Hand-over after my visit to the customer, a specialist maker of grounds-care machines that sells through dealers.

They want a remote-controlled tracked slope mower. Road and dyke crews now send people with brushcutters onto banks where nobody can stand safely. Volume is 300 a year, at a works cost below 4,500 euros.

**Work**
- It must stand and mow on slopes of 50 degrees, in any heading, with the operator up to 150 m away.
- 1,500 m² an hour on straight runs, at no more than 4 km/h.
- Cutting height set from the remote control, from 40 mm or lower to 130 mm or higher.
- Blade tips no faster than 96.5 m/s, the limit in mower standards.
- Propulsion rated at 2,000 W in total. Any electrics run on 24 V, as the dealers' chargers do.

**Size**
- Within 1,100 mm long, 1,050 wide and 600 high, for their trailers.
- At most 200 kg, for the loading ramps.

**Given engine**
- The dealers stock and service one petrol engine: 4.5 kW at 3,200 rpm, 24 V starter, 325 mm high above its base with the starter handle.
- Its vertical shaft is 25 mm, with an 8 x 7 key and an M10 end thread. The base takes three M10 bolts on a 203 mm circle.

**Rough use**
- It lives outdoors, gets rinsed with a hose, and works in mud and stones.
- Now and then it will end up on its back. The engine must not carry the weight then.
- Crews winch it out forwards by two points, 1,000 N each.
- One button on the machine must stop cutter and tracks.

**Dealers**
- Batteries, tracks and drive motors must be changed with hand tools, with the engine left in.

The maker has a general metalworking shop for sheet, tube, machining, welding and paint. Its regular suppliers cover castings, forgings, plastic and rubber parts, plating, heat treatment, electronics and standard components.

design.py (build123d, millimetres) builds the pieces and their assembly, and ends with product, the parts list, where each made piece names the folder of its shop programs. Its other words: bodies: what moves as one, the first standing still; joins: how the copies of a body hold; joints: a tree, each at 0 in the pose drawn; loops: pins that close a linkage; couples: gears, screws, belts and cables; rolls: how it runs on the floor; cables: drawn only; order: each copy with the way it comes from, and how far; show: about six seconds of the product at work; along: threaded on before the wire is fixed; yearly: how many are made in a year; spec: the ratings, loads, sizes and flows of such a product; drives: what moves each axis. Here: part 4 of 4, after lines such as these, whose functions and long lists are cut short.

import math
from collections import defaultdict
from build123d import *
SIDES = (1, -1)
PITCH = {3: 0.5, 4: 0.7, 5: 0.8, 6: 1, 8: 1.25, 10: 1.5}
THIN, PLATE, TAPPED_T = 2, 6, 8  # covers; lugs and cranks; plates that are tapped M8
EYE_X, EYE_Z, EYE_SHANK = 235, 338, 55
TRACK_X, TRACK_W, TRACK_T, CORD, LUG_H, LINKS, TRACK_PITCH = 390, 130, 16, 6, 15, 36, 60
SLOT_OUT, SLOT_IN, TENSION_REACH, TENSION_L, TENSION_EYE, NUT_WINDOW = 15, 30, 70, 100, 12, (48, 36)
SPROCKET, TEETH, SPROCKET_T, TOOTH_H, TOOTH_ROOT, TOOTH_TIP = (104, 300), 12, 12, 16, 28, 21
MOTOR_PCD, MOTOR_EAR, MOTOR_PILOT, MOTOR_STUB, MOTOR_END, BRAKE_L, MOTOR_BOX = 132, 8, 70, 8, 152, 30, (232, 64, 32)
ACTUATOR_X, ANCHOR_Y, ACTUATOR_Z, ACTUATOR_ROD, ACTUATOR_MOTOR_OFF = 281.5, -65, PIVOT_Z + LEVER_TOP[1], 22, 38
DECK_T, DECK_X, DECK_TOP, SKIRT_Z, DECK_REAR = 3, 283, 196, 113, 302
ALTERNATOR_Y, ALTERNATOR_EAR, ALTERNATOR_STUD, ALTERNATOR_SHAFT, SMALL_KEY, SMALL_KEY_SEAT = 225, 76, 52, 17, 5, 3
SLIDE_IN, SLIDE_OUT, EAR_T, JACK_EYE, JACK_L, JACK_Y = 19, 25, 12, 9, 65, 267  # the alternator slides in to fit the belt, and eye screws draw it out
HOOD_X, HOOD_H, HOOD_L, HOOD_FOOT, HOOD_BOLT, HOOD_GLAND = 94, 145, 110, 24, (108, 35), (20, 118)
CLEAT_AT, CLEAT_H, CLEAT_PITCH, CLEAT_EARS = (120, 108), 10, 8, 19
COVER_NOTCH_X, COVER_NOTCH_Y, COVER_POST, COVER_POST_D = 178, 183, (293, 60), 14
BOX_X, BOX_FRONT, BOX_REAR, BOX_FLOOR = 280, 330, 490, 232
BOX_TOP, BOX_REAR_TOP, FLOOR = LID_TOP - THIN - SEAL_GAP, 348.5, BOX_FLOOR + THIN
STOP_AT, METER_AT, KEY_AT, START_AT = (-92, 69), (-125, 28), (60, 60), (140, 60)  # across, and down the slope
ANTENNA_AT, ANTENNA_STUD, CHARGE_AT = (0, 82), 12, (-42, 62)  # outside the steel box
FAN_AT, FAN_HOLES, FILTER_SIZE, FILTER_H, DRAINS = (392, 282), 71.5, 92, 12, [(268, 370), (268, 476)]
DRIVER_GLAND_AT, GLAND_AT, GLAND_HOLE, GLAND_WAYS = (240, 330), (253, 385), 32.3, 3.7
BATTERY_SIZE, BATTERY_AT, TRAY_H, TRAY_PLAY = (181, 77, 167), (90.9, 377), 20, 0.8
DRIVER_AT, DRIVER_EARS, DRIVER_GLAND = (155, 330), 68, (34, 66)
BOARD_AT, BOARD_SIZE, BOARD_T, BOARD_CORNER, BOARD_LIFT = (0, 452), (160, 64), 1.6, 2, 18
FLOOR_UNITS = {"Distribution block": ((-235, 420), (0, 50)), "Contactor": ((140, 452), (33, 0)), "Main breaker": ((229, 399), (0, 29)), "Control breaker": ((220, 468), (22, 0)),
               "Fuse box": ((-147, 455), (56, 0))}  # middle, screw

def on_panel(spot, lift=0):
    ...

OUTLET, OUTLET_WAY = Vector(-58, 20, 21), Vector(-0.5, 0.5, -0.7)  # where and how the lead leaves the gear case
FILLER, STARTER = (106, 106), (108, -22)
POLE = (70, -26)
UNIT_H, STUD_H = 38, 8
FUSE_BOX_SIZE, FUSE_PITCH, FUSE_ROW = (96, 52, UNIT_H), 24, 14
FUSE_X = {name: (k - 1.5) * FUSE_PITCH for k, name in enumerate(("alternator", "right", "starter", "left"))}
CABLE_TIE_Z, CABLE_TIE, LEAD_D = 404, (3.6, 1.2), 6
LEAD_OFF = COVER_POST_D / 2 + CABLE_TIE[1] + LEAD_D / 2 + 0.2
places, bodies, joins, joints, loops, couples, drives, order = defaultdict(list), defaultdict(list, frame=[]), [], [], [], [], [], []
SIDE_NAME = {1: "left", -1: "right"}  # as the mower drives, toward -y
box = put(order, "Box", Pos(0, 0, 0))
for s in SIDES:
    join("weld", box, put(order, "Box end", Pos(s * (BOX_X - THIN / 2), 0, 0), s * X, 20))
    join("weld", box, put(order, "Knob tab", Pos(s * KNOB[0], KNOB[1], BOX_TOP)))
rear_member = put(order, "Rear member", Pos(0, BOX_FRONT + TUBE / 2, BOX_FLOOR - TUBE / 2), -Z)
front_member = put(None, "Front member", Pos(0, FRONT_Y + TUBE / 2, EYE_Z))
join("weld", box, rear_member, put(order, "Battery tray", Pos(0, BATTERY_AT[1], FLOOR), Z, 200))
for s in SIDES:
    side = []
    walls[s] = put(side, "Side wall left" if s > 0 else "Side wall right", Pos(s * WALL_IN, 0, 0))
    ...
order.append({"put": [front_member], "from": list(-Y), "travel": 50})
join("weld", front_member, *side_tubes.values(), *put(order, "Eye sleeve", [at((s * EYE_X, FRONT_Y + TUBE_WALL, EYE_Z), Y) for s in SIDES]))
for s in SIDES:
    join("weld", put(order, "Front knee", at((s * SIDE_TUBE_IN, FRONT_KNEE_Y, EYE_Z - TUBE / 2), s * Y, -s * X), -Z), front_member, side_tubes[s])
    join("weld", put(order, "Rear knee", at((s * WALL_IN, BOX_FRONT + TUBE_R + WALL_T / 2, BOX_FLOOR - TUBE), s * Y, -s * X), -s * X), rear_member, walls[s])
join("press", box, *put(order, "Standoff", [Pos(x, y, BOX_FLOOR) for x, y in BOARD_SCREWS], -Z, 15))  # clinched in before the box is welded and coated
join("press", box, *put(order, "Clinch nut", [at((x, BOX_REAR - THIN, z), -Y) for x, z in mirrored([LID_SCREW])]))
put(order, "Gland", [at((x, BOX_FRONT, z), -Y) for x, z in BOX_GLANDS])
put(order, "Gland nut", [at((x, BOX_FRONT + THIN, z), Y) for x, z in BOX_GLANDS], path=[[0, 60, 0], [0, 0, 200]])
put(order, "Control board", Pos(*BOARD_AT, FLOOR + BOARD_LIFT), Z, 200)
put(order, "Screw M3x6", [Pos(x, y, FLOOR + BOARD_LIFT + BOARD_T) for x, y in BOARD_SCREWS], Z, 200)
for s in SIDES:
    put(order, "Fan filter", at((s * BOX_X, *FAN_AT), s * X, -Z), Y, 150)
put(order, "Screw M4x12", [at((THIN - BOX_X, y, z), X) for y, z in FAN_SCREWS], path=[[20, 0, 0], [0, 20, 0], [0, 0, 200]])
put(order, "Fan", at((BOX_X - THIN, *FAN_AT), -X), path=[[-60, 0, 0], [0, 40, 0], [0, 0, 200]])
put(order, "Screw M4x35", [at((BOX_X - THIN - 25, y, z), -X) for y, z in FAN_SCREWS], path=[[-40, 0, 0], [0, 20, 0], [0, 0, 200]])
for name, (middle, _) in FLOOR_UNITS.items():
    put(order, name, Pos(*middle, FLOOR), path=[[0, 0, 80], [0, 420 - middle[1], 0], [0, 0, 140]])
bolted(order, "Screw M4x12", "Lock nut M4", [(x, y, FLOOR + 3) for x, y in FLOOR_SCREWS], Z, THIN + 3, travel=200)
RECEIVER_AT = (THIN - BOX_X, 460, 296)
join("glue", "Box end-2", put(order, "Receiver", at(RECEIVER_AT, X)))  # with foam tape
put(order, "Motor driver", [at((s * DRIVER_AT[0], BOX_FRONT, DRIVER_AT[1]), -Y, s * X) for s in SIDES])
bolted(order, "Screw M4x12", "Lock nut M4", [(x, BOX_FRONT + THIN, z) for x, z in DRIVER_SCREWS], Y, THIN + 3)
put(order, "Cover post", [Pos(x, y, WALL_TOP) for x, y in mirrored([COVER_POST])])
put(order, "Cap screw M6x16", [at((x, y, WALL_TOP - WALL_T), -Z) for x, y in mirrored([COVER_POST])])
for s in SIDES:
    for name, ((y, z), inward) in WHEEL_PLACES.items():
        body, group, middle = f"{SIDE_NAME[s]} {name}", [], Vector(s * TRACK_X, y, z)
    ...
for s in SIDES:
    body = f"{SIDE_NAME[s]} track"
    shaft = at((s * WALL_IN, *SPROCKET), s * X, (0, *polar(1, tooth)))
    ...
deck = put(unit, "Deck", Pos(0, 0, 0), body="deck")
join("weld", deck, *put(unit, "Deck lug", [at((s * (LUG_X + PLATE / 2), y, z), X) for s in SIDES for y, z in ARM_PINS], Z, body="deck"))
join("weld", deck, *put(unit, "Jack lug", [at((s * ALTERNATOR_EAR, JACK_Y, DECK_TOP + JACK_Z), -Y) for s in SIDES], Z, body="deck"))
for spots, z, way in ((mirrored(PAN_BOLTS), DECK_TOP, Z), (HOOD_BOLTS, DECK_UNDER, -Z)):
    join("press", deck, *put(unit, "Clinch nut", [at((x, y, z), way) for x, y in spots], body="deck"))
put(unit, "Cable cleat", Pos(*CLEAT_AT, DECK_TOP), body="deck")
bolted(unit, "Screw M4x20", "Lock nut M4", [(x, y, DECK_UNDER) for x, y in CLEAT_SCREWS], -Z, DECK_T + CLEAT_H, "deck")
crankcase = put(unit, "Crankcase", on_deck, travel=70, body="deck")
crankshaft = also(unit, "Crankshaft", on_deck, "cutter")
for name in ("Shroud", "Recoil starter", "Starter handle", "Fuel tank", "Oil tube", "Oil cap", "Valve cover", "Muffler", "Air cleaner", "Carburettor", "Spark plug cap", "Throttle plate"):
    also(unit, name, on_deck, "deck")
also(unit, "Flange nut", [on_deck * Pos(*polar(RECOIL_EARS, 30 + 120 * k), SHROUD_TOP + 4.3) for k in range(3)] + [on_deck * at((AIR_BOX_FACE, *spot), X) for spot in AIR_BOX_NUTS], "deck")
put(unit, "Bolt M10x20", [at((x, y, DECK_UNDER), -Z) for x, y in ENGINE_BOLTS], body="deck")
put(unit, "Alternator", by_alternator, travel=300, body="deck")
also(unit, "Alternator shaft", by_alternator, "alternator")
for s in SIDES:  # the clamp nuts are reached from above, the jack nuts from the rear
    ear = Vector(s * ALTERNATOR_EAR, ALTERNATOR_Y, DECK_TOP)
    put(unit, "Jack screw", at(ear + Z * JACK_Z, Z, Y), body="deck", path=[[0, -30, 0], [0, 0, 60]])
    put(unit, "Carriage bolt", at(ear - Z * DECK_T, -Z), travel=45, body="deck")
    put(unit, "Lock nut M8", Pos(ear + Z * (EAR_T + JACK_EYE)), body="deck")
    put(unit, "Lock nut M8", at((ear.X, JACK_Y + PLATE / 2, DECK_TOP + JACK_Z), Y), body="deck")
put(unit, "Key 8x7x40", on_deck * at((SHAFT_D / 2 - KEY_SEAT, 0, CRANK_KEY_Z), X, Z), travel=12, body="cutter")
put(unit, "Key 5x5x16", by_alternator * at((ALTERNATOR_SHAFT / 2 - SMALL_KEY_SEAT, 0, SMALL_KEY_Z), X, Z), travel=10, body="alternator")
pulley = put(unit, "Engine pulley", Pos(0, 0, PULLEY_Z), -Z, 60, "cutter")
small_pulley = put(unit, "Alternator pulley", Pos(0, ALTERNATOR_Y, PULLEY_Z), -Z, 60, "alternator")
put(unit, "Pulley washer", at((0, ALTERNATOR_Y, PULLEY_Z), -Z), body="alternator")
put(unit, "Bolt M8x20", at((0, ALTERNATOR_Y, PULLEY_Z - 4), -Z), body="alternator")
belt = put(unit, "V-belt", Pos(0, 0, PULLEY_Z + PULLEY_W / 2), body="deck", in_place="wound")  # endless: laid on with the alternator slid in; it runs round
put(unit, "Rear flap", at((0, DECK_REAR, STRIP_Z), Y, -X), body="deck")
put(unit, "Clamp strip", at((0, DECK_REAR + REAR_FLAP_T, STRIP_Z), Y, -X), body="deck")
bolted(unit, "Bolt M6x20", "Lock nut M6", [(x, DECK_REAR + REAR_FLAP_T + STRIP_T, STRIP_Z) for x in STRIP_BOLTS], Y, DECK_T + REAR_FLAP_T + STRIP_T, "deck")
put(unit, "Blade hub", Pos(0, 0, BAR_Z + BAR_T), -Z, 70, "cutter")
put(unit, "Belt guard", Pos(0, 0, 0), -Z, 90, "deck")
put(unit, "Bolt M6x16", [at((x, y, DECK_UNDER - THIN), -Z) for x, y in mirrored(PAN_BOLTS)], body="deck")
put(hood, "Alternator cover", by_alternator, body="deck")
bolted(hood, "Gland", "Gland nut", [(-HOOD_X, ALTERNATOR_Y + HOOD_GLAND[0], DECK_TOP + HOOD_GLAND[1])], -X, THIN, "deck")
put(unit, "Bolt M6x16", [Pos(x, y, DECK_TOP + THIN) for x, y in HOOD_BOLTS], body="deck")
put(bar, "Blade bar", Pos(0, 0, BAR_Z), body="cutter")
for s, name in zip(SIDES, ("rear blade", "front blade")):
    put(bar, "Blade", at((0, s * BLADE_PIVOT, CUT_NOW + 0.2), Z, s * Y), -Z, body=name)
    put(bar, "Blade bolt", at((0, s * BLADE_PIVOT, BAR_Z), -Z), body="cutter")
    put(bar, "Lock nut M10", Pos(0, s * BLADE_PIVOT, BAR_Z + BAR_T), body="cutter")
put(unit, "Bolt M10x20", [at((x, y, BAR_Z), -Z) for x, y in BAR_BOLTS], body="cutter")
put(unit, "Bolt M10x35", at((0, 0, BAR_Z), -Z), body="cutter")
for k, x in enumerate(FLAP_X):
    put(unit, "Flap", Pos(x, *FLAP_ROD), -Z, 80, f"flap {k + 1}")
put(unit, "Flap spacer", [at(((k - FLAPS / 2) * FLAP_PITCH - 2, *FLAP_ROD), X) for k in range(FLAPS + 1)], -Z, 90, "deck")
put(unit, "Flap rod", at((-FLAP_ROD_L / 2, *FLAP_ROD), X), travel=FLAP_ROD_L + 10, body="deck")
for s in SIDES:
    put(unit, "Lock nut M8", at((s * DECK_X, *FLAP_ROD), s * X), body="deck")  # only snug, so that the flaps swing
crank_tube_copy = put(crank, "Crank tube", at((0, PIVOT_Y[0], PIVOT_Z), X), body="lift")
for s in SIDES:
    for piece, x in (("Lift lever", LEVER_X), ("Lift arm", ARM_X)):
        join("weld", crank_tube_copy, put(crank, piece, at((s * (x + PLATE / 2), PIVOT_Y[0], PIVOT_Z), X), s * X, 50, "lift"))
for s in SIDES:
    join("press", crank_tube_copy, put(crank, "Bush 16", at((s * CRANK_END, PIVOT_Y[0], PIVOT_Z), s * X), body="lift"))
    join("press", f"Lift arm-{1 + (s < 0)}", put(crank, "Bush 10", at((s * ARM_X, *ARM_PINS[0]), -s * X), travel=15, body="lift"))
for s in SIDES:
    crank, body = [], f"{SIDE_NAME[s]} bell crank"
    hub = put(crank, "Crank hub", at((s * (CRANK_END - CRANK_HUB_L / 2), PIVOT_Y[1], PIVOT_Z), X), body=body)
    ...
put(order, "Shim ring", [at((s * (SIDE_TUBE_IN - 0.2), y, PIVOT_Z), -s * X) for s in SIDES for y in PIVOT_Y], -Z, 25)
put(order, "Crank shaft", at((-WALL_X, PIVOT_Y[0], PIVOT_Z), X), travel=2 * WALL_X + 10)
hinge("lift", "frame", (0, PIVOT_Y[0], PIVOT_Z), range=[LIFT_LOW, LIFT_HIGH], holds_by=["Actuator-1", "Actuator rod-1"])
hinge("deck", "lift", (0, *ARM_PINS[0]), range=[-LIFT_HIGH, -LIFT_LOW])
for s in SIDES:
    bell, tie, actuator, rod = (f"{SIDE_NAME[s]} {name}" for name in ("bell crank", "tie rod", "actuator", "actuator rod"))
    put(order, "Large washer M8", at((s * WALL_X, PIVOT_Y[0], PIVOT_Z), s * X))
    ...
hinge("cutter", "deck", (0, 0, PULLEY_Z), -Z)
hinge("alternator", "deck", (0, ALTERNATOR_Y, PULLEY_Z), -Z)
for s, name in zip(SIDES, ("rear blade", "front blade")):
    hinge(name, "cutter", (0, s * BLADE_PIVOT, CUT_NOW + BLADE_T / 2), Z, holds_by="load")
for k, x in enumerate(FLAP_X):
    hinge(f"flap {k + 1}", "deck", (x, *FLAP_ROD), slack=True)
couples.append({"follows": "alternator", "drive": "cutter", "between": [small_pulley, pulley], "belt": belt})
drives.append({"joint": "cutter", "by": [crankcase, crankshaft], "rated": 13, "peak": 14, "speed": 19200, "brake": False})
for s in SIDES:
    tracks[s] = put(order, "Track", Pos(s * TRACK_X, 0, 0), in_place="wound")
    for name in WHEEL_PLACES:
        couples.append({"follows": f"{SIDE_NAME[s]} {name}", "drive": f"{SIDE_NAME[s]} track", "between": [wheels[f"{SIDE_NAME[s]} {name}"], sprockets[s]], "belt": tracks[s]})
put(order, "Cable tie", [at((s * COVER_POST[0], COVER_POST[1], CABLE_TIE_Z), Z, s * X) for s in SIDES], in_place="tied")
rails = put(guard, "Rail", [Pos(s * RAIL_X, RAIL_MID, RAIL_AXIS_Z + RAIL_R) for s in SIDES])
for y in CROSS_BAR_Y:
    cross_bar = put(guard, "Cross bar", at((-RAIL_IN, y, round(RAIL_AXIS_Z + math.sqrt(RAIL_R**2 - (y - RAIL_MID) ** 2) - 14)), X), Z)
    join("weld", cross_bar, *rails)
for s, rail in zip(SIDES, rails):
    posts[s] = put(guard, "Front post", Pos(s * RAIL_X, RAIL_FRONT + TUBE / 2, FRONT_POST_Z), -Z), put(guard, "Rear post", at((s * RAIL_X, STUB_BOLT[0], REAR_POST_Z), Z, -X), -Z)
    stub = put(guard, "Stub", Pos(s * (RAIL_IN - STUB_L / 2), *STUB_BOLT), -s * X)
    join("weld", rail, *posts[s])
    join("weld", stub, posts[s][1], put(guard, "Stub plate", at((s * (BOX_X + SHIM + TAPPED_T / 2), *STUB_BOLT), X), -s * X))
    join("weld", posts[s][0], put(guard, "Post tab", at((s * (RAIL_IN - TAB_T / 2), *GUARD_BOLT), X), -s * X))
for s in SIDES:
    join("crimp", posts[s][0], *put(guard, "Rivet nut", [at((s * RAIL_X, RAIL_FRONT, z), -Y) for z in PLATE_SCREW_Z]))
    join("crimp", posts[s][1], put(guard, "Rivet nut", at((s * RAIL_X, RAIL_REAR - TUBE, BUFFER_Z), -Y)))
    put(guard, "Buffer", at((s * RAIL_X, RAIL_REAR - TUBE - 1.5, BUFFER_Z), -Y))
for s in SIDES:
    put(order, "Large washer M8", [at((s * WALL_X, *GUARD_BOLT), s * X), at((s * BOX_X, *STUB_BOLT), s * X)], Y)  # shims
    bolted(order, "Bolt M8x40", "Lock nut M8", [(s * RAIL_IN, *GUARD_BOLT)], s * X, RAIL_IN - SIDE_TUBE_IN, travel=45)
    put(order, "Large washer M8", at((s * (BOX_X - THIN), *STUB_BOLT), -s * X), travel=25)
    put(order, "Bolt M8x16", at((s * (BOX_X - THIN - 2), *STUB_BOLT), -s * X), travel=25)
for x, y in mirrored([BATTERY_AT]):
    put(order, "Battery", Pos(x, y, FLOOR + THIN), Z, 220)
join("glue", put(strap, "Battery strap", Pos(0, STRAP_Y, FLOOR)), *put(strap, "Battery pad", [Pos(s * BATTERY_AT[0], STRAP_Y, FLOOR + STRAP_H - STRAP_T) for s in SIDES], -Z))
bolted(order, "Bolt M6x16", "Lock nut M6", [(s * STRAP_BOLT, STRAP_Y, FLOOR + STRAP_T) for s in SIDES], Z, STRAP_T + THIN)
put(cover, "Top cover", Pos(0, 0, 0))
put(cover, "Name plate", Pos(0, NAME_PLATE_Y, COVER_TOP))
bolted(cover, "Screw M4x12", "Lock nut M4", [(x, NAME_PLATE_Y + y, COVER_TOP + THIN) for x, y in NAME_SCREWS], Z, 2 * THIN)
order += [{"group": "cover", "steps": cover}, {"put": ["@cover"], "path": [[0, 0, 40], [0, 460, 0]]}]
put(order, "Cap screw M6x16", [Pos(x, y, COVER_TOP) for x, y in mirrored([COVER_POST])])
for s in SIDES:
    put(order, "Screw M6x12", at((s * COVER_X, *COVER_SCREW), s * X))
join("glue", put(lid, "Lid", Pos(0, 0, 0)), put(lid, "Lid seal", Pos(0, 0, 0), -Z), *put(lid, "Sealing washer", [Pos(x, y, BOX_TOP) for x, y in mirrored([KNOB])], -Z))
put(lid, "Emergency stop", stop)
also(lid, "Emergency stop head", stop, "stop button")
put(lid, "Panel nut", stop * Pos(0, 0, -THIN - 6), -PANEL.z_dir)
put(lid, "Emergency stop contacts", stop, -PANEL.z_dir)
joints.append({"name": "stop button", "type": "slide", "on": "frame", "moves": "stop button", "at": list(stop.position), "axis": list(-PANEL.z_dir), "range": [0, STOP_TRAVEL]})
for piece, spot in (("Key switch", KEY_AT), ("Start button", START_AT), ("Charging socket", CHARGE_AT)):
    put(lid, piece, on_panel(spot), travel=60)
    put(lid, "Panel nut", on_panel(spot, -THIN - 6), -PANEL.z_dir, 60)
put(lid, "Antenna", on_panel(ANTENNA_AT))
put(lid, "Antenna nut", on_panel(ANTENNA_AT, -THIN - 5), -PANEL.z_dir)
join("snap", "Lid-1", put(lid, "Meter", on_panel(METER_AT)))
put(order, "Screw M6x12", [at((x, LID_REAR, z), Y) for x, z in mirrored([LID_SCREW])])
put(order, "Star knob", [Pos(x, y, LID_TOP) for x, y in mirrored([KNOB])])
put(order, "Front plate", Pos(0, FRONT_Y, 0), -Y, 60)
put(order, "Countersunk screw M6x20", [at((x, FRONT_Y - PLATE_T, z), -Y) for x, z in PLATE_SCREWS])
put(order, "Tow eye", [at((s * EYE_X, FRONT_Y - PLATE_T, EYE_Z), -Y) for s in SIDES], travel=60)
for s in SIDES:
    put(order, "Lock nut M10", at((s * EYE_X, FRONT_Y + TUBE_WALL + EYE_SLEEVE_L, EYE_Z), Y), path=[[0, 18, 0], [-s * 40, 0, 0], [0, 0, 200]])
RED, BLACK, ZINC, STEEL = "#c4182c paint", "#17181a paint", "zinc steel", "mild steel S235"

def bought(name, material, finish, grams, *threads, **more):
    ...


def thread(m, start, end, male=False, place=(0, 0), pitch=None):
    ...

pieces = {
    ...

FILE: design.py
    "Gland nut": bought("gland lock nut M32 x 1.5", "PA6", "black plastic", 5, thread(32, 0, 7, pitch=1.5)),
    "Cable cleat": bought("cleat for three cables of 6 to 7 mm", "PA6", "black plastic", 6),
    "Cable tie": bought("cable tie 3.6 x 140, nylon, 180 N, UV-stabilised", "pa66", "black plastic", 0.7, flexible=True),
    "Antenna": bought("puck antenna 2.4 GHz, 40 mm, stud M12 x 1, with lead and plug", "ABS", "black plastic", 30, thread(12, 0, -ANTENNA_STUD, True, pitch=1)),
    "Antenna nut": bought("thin nut M12 x 1", "brass", "nickel", 5, thread(12, 0, 5, pitch=1)),
    **{name: bought(f"swing bolt DIN 444 LB M{m} x {length}", "steel", "blackened steel", grams, {"male": True, "d": m, "pitch": PITCH[m], "from": [2 * m, 0, 0], "to": [length, 0, 0]})
       for name, m, length, grams in (("Tension screw", 10, TENSION_L, 75), ("Jack screw", 8, JACK_L, 35))},
    "Carriage bolt": bought("carriage bolt M8 x 40, DIN 603, class 8.8, zinc plated", ZINC, ZINC, 19.6, thread(8, -40, -18, True)),
    "Blade bolt": bought("mower blade shoulder bolt M10, shoulder 16 x 4.5, 10.9", "alloy steel", ZINC, 38, thread(10, 0, -20.5, True)),
    "Rivet nut": bought("blind rivet nut M6, flat head, sheet 0.5-3, steel", ZINC, ZINC, 4.3, thread(6, -7.5, -14)),
    "Tow eye": bought("eye bolt M10 x 55, forged, 230 kg", "forged steel C15E", RED, 120, thread(10, 0, -EYE_SHANK, True)),
    "Star knob": bought("star knob 46, M8x16 stud", "PA6-GF30", "black plastic", 32, thread(8, 0, -16, True)),
    "Buffer": bought("rubber buffer 30 x 16 with M6 stud", "rubber", "black rubber", 20, thread(6, 0, -16, True)),
    "Clevis pin": bought("clevis pin ISO2341 B 16 x 65, 4 mm cross hole, zinc-plated", "free-cutting steel", ZINC, 118),
    "Split pin": bought("opened split pin ISO1234 4 x 25, in 16 mm pin, zinc-plated steel", "mild steel", ZINC, 3, set=True),
    "Circlip": bought("internal circlip DIN 472 47 x 1.75", "spring steel", "blackened steel", 7, flexible=True),
    "Bush 16": bought("flanged plain bush 16 x 18 x 12, flange 24, plastic", "filled pa6 with solid lubricant", "dark grey plastic", 1.2),
    "Bush 10": bought("flanged plain bush 10 x 12 x 7, flange 18, plastic", "filled pa6 with solid lubricant", "dark grey plastic", 0.6),
    **{f"Key {size}": bought(f"parallel key DIN6885 A {size.replace('x', ' x ')}, steel C45", "steel C45", "bright steel", grams) for size, grams in (("8x7x50", 21), ("8x7x40", 17), ("5x5x16", 3))},
    "Shoulder screw 10x12": bought("shoulder screw 10 x 12, thread M8 x 17, 12.9, zinc flake ISO 10683", "alloy steel 12.9", ZINC, 22, thread(8, 0, -17, True)),
    "Flap spacer": bought("spacer sleeve 8.4 x 12 x 4", "brass", "brass", 2),
    "Thick washer": bought("thick washer DIN 7349 M10", "steel", "blackened steel", 13),
    "Large washer M8": bought("large washer ISO7093 M8 x 24", "steel", ZINC, 6),
    "Large washer M10": bought("large washer ISO7093 M10 x 30", "steel", ZINC, 12),
    "Shim ring": bought("shim ring 17 x 24 x 2, steel, DIN 988", "steel", "steel", 3.5),
    "Pulley washer": bought("hardened washer DIN 6340 M8, 23 x 4", "steel C45", "blackened steel", 11),
    **{f"Bearing {part} ring": bought("sealed ball bearing 6204-2RS, 20 x 47 x 14", "bearing steel", "steel", grams) for part, grams in (("inner", 34), ("outer", 72))},
    **{name: {"bought": f"{standard} {name.split()[-1]}", "finish": finish} for start, standard, finish in (
        ("Bolt M", "ISO4017", ZINC), ("Screw M", "ISO7380", ZINC), ("Cap screw M", "ISO4762", "blackened steel"), ("Countersunk screw M", "ISO10642", ZINC),
        ("Nut M", "ISO4032", ZINC), ("Thin nut M", "ISO4035", ZINC), ("Lock nut M", "ISO10511", ZINC), ("Washer M", "ISO7089", ZINC)) for name in places if name.startswith(start)},
    **{name: {"bought": f"{standard} {name.split()[-1]}", "finish": "blackened steel"} for name, standard in (("Bolt M10x25", "ISO4017"), ("Bolt M10x120", "ISO4017"), ("Bolt M10x140", "ISO4017"), ("Nut M10", "ISO4032"))},
    "Standoff": {"bought": "STANDOFF M3x20"},
    "Clinch nut": {"bought": "CLINCH M6"},
}

BOARD_Z = FLOOR + BOARD_LIFT + BOARD_T
SOCKETS = {"fan": (66, 25), "right actuator": (55.5, 25), "left driver": (43, 25), "left actuator": (30.5, 25), "engine": (14.6, 25), "supply": (-11, 25), "start": (-23, 25), "stop": (-35.5, 25),
           "coil": (-47, 25), "right driver": (-60, 25), "meter": (-74, 14), "receiver": (-74, -4)}  # keyed upright plugs on the board
PLUG_H, ROW = 8, BOARD_AT[1] + SOCKETS["fan"][1]


def cable(d, colour, *way):
    """From corner to corner, with bends of three diameters. A body's name in the list carries the corners after it."""
    body, corners, through = "frame", [], []
    for item in way:
        body, corners = (item, corners) if isinstance(item, str) else (body, corners + [(body, Vector(item))])
    runs = [(b - a).normalized() for (_, a), (_, b) in zip(corners, corners[1:])]
    for (body, corner), before, after in zip(corners, runs[:1] + runs, runs + runs[-1:]):
        lead = 3.2 * d * math.tan(math.radians(before.get_angle(after)) / 2)
        for point, run in ((corner - before * lead, before), (corner + after * lead, after))[:2 if lead > 0.1 else 1]:
            through.append([body, [round(v, 1) for v in point], [round(v, 3) for v in run]])
    return {"d": d, "finish": f"{colour} plastic", "through": through}


def plug(name, rise, pin=0):
    """Out of a socket on the board and straight up."""
    x, y = BOARD_AT[0] + SOCKETS[name][0] + pin, BOARD_AT[1] + SOCKETS[name][1]
    return (x, y, BOARD_Z + PLUG_H), (x, y, rise)


def stud(x, y, rise):
    return (x, y, FLOOR + UNIT_H + STUD_H), (x, y, rise)


def to_driver(s, across, up):
    """Through the lower gland, and round into the driver's terminal housing."""
    x, z, turn = s * (DRIVER_GLAND_AT[0] + GLAND_WAYS * across), DRIVER_GLAND_AT[1] + GLAND_WAYS * up, 274 - GLAND_WAYS * across
    return (x, 356, z), (x, turn, z), (s * (DRIVER_AT[0] + 50), turn, z)


def fuse(name, rise, row=1):
    (x, y), _ = FLOOR_UNITS["Fuse box"]
    return stud(x + FUSE_X[name], y + row * FUSE_ROW, rise)


def gland(s, across, up, out=284):
    x, z = s * (GLAND_AT[0] + GLAND_WAYS * across), GLAND_AT[1] + GLAND_WAYS * up
    return (x, 362, z), (x, out, z)


def to_engine(k):
    """A loop to the deck, down the alternator's cover, through the cleat and up to the starter."""
    x, z = CLEAT_AT[0] + CLEAT_PITCH * (k - 1), DECK_TOP + 3.3
    return (262 - 8 * k, 214 - 6 * k, 264 + 10 * k), "deck", (x - 8, 266 - 8 * k, 300), (x, CLEAT_AT[1] + 32, z), (x, CLEAT_AT[1] - 26, z), (x - 11, 42, 232)


def to_alternator(k):
    y, z = ALTERNATOR_Y + HOOD_GLAND[0], DECK_TOP + HOOD_GLAND[1]
    way = [(x, y + k * GLAND_WAYS, z - GLAND_WAYS) for x in (-150, 14 - HOOD_X)]
    return (-256 - 4 * k, y - 35 + 5 * k, 265), "deck", *way, (-ALTERNATOR_STUD - 6, y + 8 * k, z), (-ALTERNATOR_STUD, y + 8 * k, z)


def to_actuator(s):
    """Tied to the cover post, then in a bow to the gear case."""
    x, y = s * (COVER_POST[0] - LEAD_OFF), COVER_POST[1]
    outlet = [(s * (ACTUATOR_X + p.X), ANCHOR_Y - p.Z, ACTUATOR_Z + p.Y) for p in (OUTLET + OUTLET_WAY * 18, OUTLET)]
    return (x, y + 25, CABLE_TIE_Z), (x, y - 28, CABLE_TIE_Z), f"{SIDE_NAME[s]} actuator", *outlet


def to_motor(s):
    x, z = s * (DRIVER_AT[0] + DRIVER_GLAND[0]), SPROCKET[1] + MOTOR_BOX[1]
    return (x, BOX_FRONT - DRIVER_GLAND[1], DRIVER_AT[1]), (x, 246, DRIVER_AT[1]), (s * MOTOR_BOX[0], 175, z), (s * MOTOR_BOX[0], SPROCKET[0] + MOTOR_BOX[2], z)


POLE_Y, POLE_Z, LUG_Z, LANE = BATTERY_AT[1] + POLE[1], FLOOR + THIN + BATTERY_SIZE[2] + 4.4, FLOOR + UNIT_H + 4.4, 423
INNER_POLE, OUTER_POLE = BATTERY_AT[0] - POLE[0] - 6, BATTERY_AT[0] + POLE[0] + 6
MINUS_Z, PLUS_Z, FEED_X, SIGNAL_X = DRIVER_GLAND_AT[1] - GLAND_WAYS, DRIVER_GLAND_AT[1] + GLAND_WAYS, DRIVER_GLAND_AT[0] - GLAND_WAYS, DRIVER_GLAND_AT[0] + GLAND_WAYS
CHARGE_PINS = [[on_panel((CHARGE_AT[0] + k * 4, CHARGE_AT[1]), -28 - back).position for back in (14, 0)] for k in SIDES]

# Supply rails
#   Battery, 24 V (28 V on charge): two 12 V batteries in series. The alternator's 55 A come in here, on 10 mm2 through a 70 A fuse, so it is never left without its battery.
#   Main, 125 A (180 A for seconds): through the main breaker, 16 mm2. If that trips, drives and control are dead and the engine stops.
#   Drive: from the main rail through the 200 A contactor to the fuse box. Each driver (49 A, 90 A for seconds) has a 60 A fuse, the starter (60 A) a 70 A fuse, all on 10 mm2.
#   Control, 10 A: from the main rail through control breaker and key switch to the board, 1.25 mm2. There logic, lift and engine each have a fuse. The charging socket hangs on that breaker too.
#   Logic, 5 V, 0.5 A: the board's converter, for its controller and the receiver.
#   Mowing across a slope the tracks draw about 25 A together, which leaves the cutter 3 kW; the batteries bridge climbs and turns.
# Loads and inputs
#   Track motors, with Hall sensors and brakes: each on its driver by one cable (3 x 6 mm2 and 7 x 0.5 mm2); the board gives each driver speed, direction and enable, 4 x 0.25 mm2.
#   Lift actuators, 1.5 A each: relays K1 and K2 reverse them, 2 x 0.75 mm2. The controller reads their current and stops them at 4.5 A.
#   Engine: relay K3 feeds the starter solenoid, a transistor works the choke, relay K4 earths the ignition when it drops; 5 x 0.75 mm2.
#   Emergency stop: one NC contact feeds the contactor's coil and all four relays, the other is read by the controller; 4 x 0.33 mm2. Without power the brakes close.
#   Contactor coil, fan, meter and start button: 2 x 0.33 mm2 each from the board. Receiver: 5 V and five channels, and a coaxial lead to the antenna on the lid.
# Two plugs on the board are alike only where their pins are: fan and meter, the two drivers, the two actuators.
# The lid's leads lie in loops, so that it lifts 100 mm and tips back without unplugging.
cables = [
    cable(8, "black", (INNER_POLE, POLE_Y, POLE_Z), (-INNER_POLE, POLE_Y, POLE_Z)),
    cable(8, "red", (OUTER_POLE, POLE_Y, POLE_Z), (204, POLE_Y, POLE_Z), (204, POLE_Y, LUG_Z), (221.5, 383.4, LUG_Z)),
    cable(8, "red", (220.3, 413.3, LUG_Z), (157.7, 442.6, LUG_Z)),
    cable(8, "red", (122.7, 442, LUG_Z), (100, LANE, LUG_Z), (-88, LANE, LUG_Z), (-108.6, 439.2, LUG_Z)),
    cable(8, "black", (-OUTER_POLE, POLE_Y, POLE_Z), (-204, POLE_Y, POLE_Z), (-204, POLE_Y, LUG_Z), (-222.6, 387.4, LUG_Z)),
    cable(6.5, "red", *fuse("left", 317), (-80, LANE, 317), (FEED_X, LANE, 317), (FEED_X, 385, PLUS_Z), *to_driver(1, -1, 1)),
    cable(6.5, "black", *stud(-224, 410, 309), (-190, LANE, 309), (FEED_X, LANE, 309), (FEED_X, 385, MINUS_Z), *to_driver(1, -1, -1)),
    cable(6.5, "red", *fuse("right", PLUS_Z), (-FEED_X, 425, PLUS_Z), *to_driver(-1, -1, 1)),
    cable(6.5, "black", *stud(-246, 390, MINUS_Z), *to_driver(-1, -1, -1)),
    *[cable(5, "grey", *plug(f"{SIDE_NAME[s]} driver", PLUS_Z), (s * SIGNAL_X, ROW, PLUS_Z), *to_driver(s, 1, 1)) for s in SIDES],
    *[cable(13, "black", *to_motor(s)) for s in SIDES],
    *[cable(LEAD_D, "black", *start, (s * 215, ROW, 341), (s * 257, 410, 389), *gland(s, 1, 1, 200), *to_actuator(s))
      for s, start in zip(SIDES, (plug("left actuator", 341), (*plug("right actuator", 320), (40, 464, 320), (-70, 468, 343))))],
    cable(6.5, "red", *fuse("starter", 333), (-100, LANE, 333), (185, LANE, 333), (249, 400, 381), *gland(1, -1, -1), *to_engine(1), (STARTER[0], STARTER[1] + 27, 232)),
    cable(6.5, "black", *stud(-246, 410, 325), (-200, LANE, 325), (205, LANE, 325), (257, 412, 372), *gland(1, 1, -1), *to_engine(0), (76.5, 18, 232)),
    cable(6.5, "black", *plug("engine", 349), (200, ROW, 349), (248, 410, 389), *gland(1, -1, 1, 266), *to_engine(2), (STARTER[0] + 9, STARTER[1] + 25.5, 232)),
    cable(6.5, "red", *fuse("alternator", 301, -1), (-150, LANE, 301), (192, LANE, 301), *reversed(stud(223, 386, 301))),
    cable(6.5, "red", *fuse("alternator", 322), (-215, 462, 330), (-257, 405, 372), *gland(-1, 1, -1), *to_alternator(1)),
    cable(6.5, "black", *stud(-224, 390, 372), *gland(-1, -1, -1, 270), *to_alternator(-1)),
    cable(2.6, "red", (223.3, 415, LUG_Z), (228, 468, LUG_Z), (228, 468, 262)),
    cable(2.6, "red", (212, 468, 262), (212, 468, 312), (100, 456, 296), (100, 456, 322), (140, 456, 322), (140, 456, 346), (90, 456, 346), (90, 430, 362), (68.5, 430, 362)),
    cable(2.6, "red", *plug("supply", 288, 4), (-7, 455, 288), (70, 455, 288), (70, 455, 322), (24, 455, 322), (24, 455, 348), (24, 430, 362), (51.5, 430, 362)),
    cable(2.6, "black", *plug("supply", 285, -4), (-40, 455, 285), (-190, 455, 285), (-224, 450, 290), (-224, 450, FLOOR + UNIT_H + STUD_H)),
    cable(2.6, "red", (209, 468, 258), (196, 468, 258), (196, 448, 290), (-2, 448, 296), (-2, 448, 340), *CHARGE_PINS[0]),
    cable(2.6, "black", *stud(-246, 450, 292), (-200, 460, 292), (-52, 460, 292), (-52, 448, 340), *CHARGE_PINS[1]),
    cable(4, "black", *plug("coil", 306), (-25, 467, 306), (140, 467, 306), (140, 467, FLOOR + UNIT_H + STUD_H)),
    cable(3, "black", *plug("fan", 276), (100, 483, 276), (265, 483, 276), (265, FAN_AT[0] + 40, 276)),
    cable(4, "black", *plug("start", 310), (-23, 442, 332), (112, 442, 332), (112, 431, 363), (131.5, 431, 363)),
    cable(5, "black", *plug("stop", 300), (-35.5, 440, 300), (-140, 440, 300), (-140, 434, 354), (STOP_AT[0] - 19, 434, 354)),
    cable(3, "black", *plug("meter", 304), (-90, 455, 304), (-165, 450, 304), (-165, 440, 372), (METER_AT[0] - 12, 424, 380), (METER_AT[0] - 12, 421.5, 398.9)),
    cable(4, "grey", *plug("receiver", 297), (-100, 455, 297), (-235, 455, 298), (RECEIVER_AT[0] + 15, 455, 298)),
    cable(3, "black", (RECEIVER_AT[0] + 15, 470, 300), (-200, 463, 306), (-190, 456, 346), (-20, 456, 346), *[on_panel(ANTENNA_AT, -ANTENNA_STUD - k).position for k in (22, 0)]),
]


def run(distance):
    """Both sprockets turn as far as the mower moves."""
    return {"roll": distance, **{f"{side} track": 360 * distance / (TEETH * TRACK_PITCH) for side in SIDE_NAME.values()}}

product = {
    "name": "Remote-controlled tracked slope mower",
    "yearly": 300,
    "pieces": pieces,
    "bodies": bodies,
    "joins": joins,
    "joints": joints,
    "loops": loops,
    "couples": couples,
    "drives": drives,
    "cables": cables,
    "order": order,
    "rolls": {"along": [0, -1, 0], "wheels": []},
    "show": [{"move": {"lift": -30, "cutter": 720}, "seconds": 1.5}, {"move": {**run(720), "cutter": 2520}, "seconds": 2.5, "steady": True},
             {"move": {"lift": 6, "cutter": 3240}, "seconds": 1.2}, {"move": {**run(0), "lift": 0, "cutter": 3600}, "seconds": 1.8}],
    # With the deck at its highest, it tips at 57 degrees nose up, nose down and sideways.
    "spec": {"size": [1039, 916, 563], "grams": 155000, "volts": 24, "watts": 2000,
             "loads": [*[{"on": f"Tow eye-{k}", "newtons": 1000, "way": [0, -1, 0]} for k in (1, 2)], *[{"joint": f"{side} track", "newton_metres": 105} for side in SIDE_NAME.values()],
                       {"joint": "cutter", "newton_metres": 14}]},
}
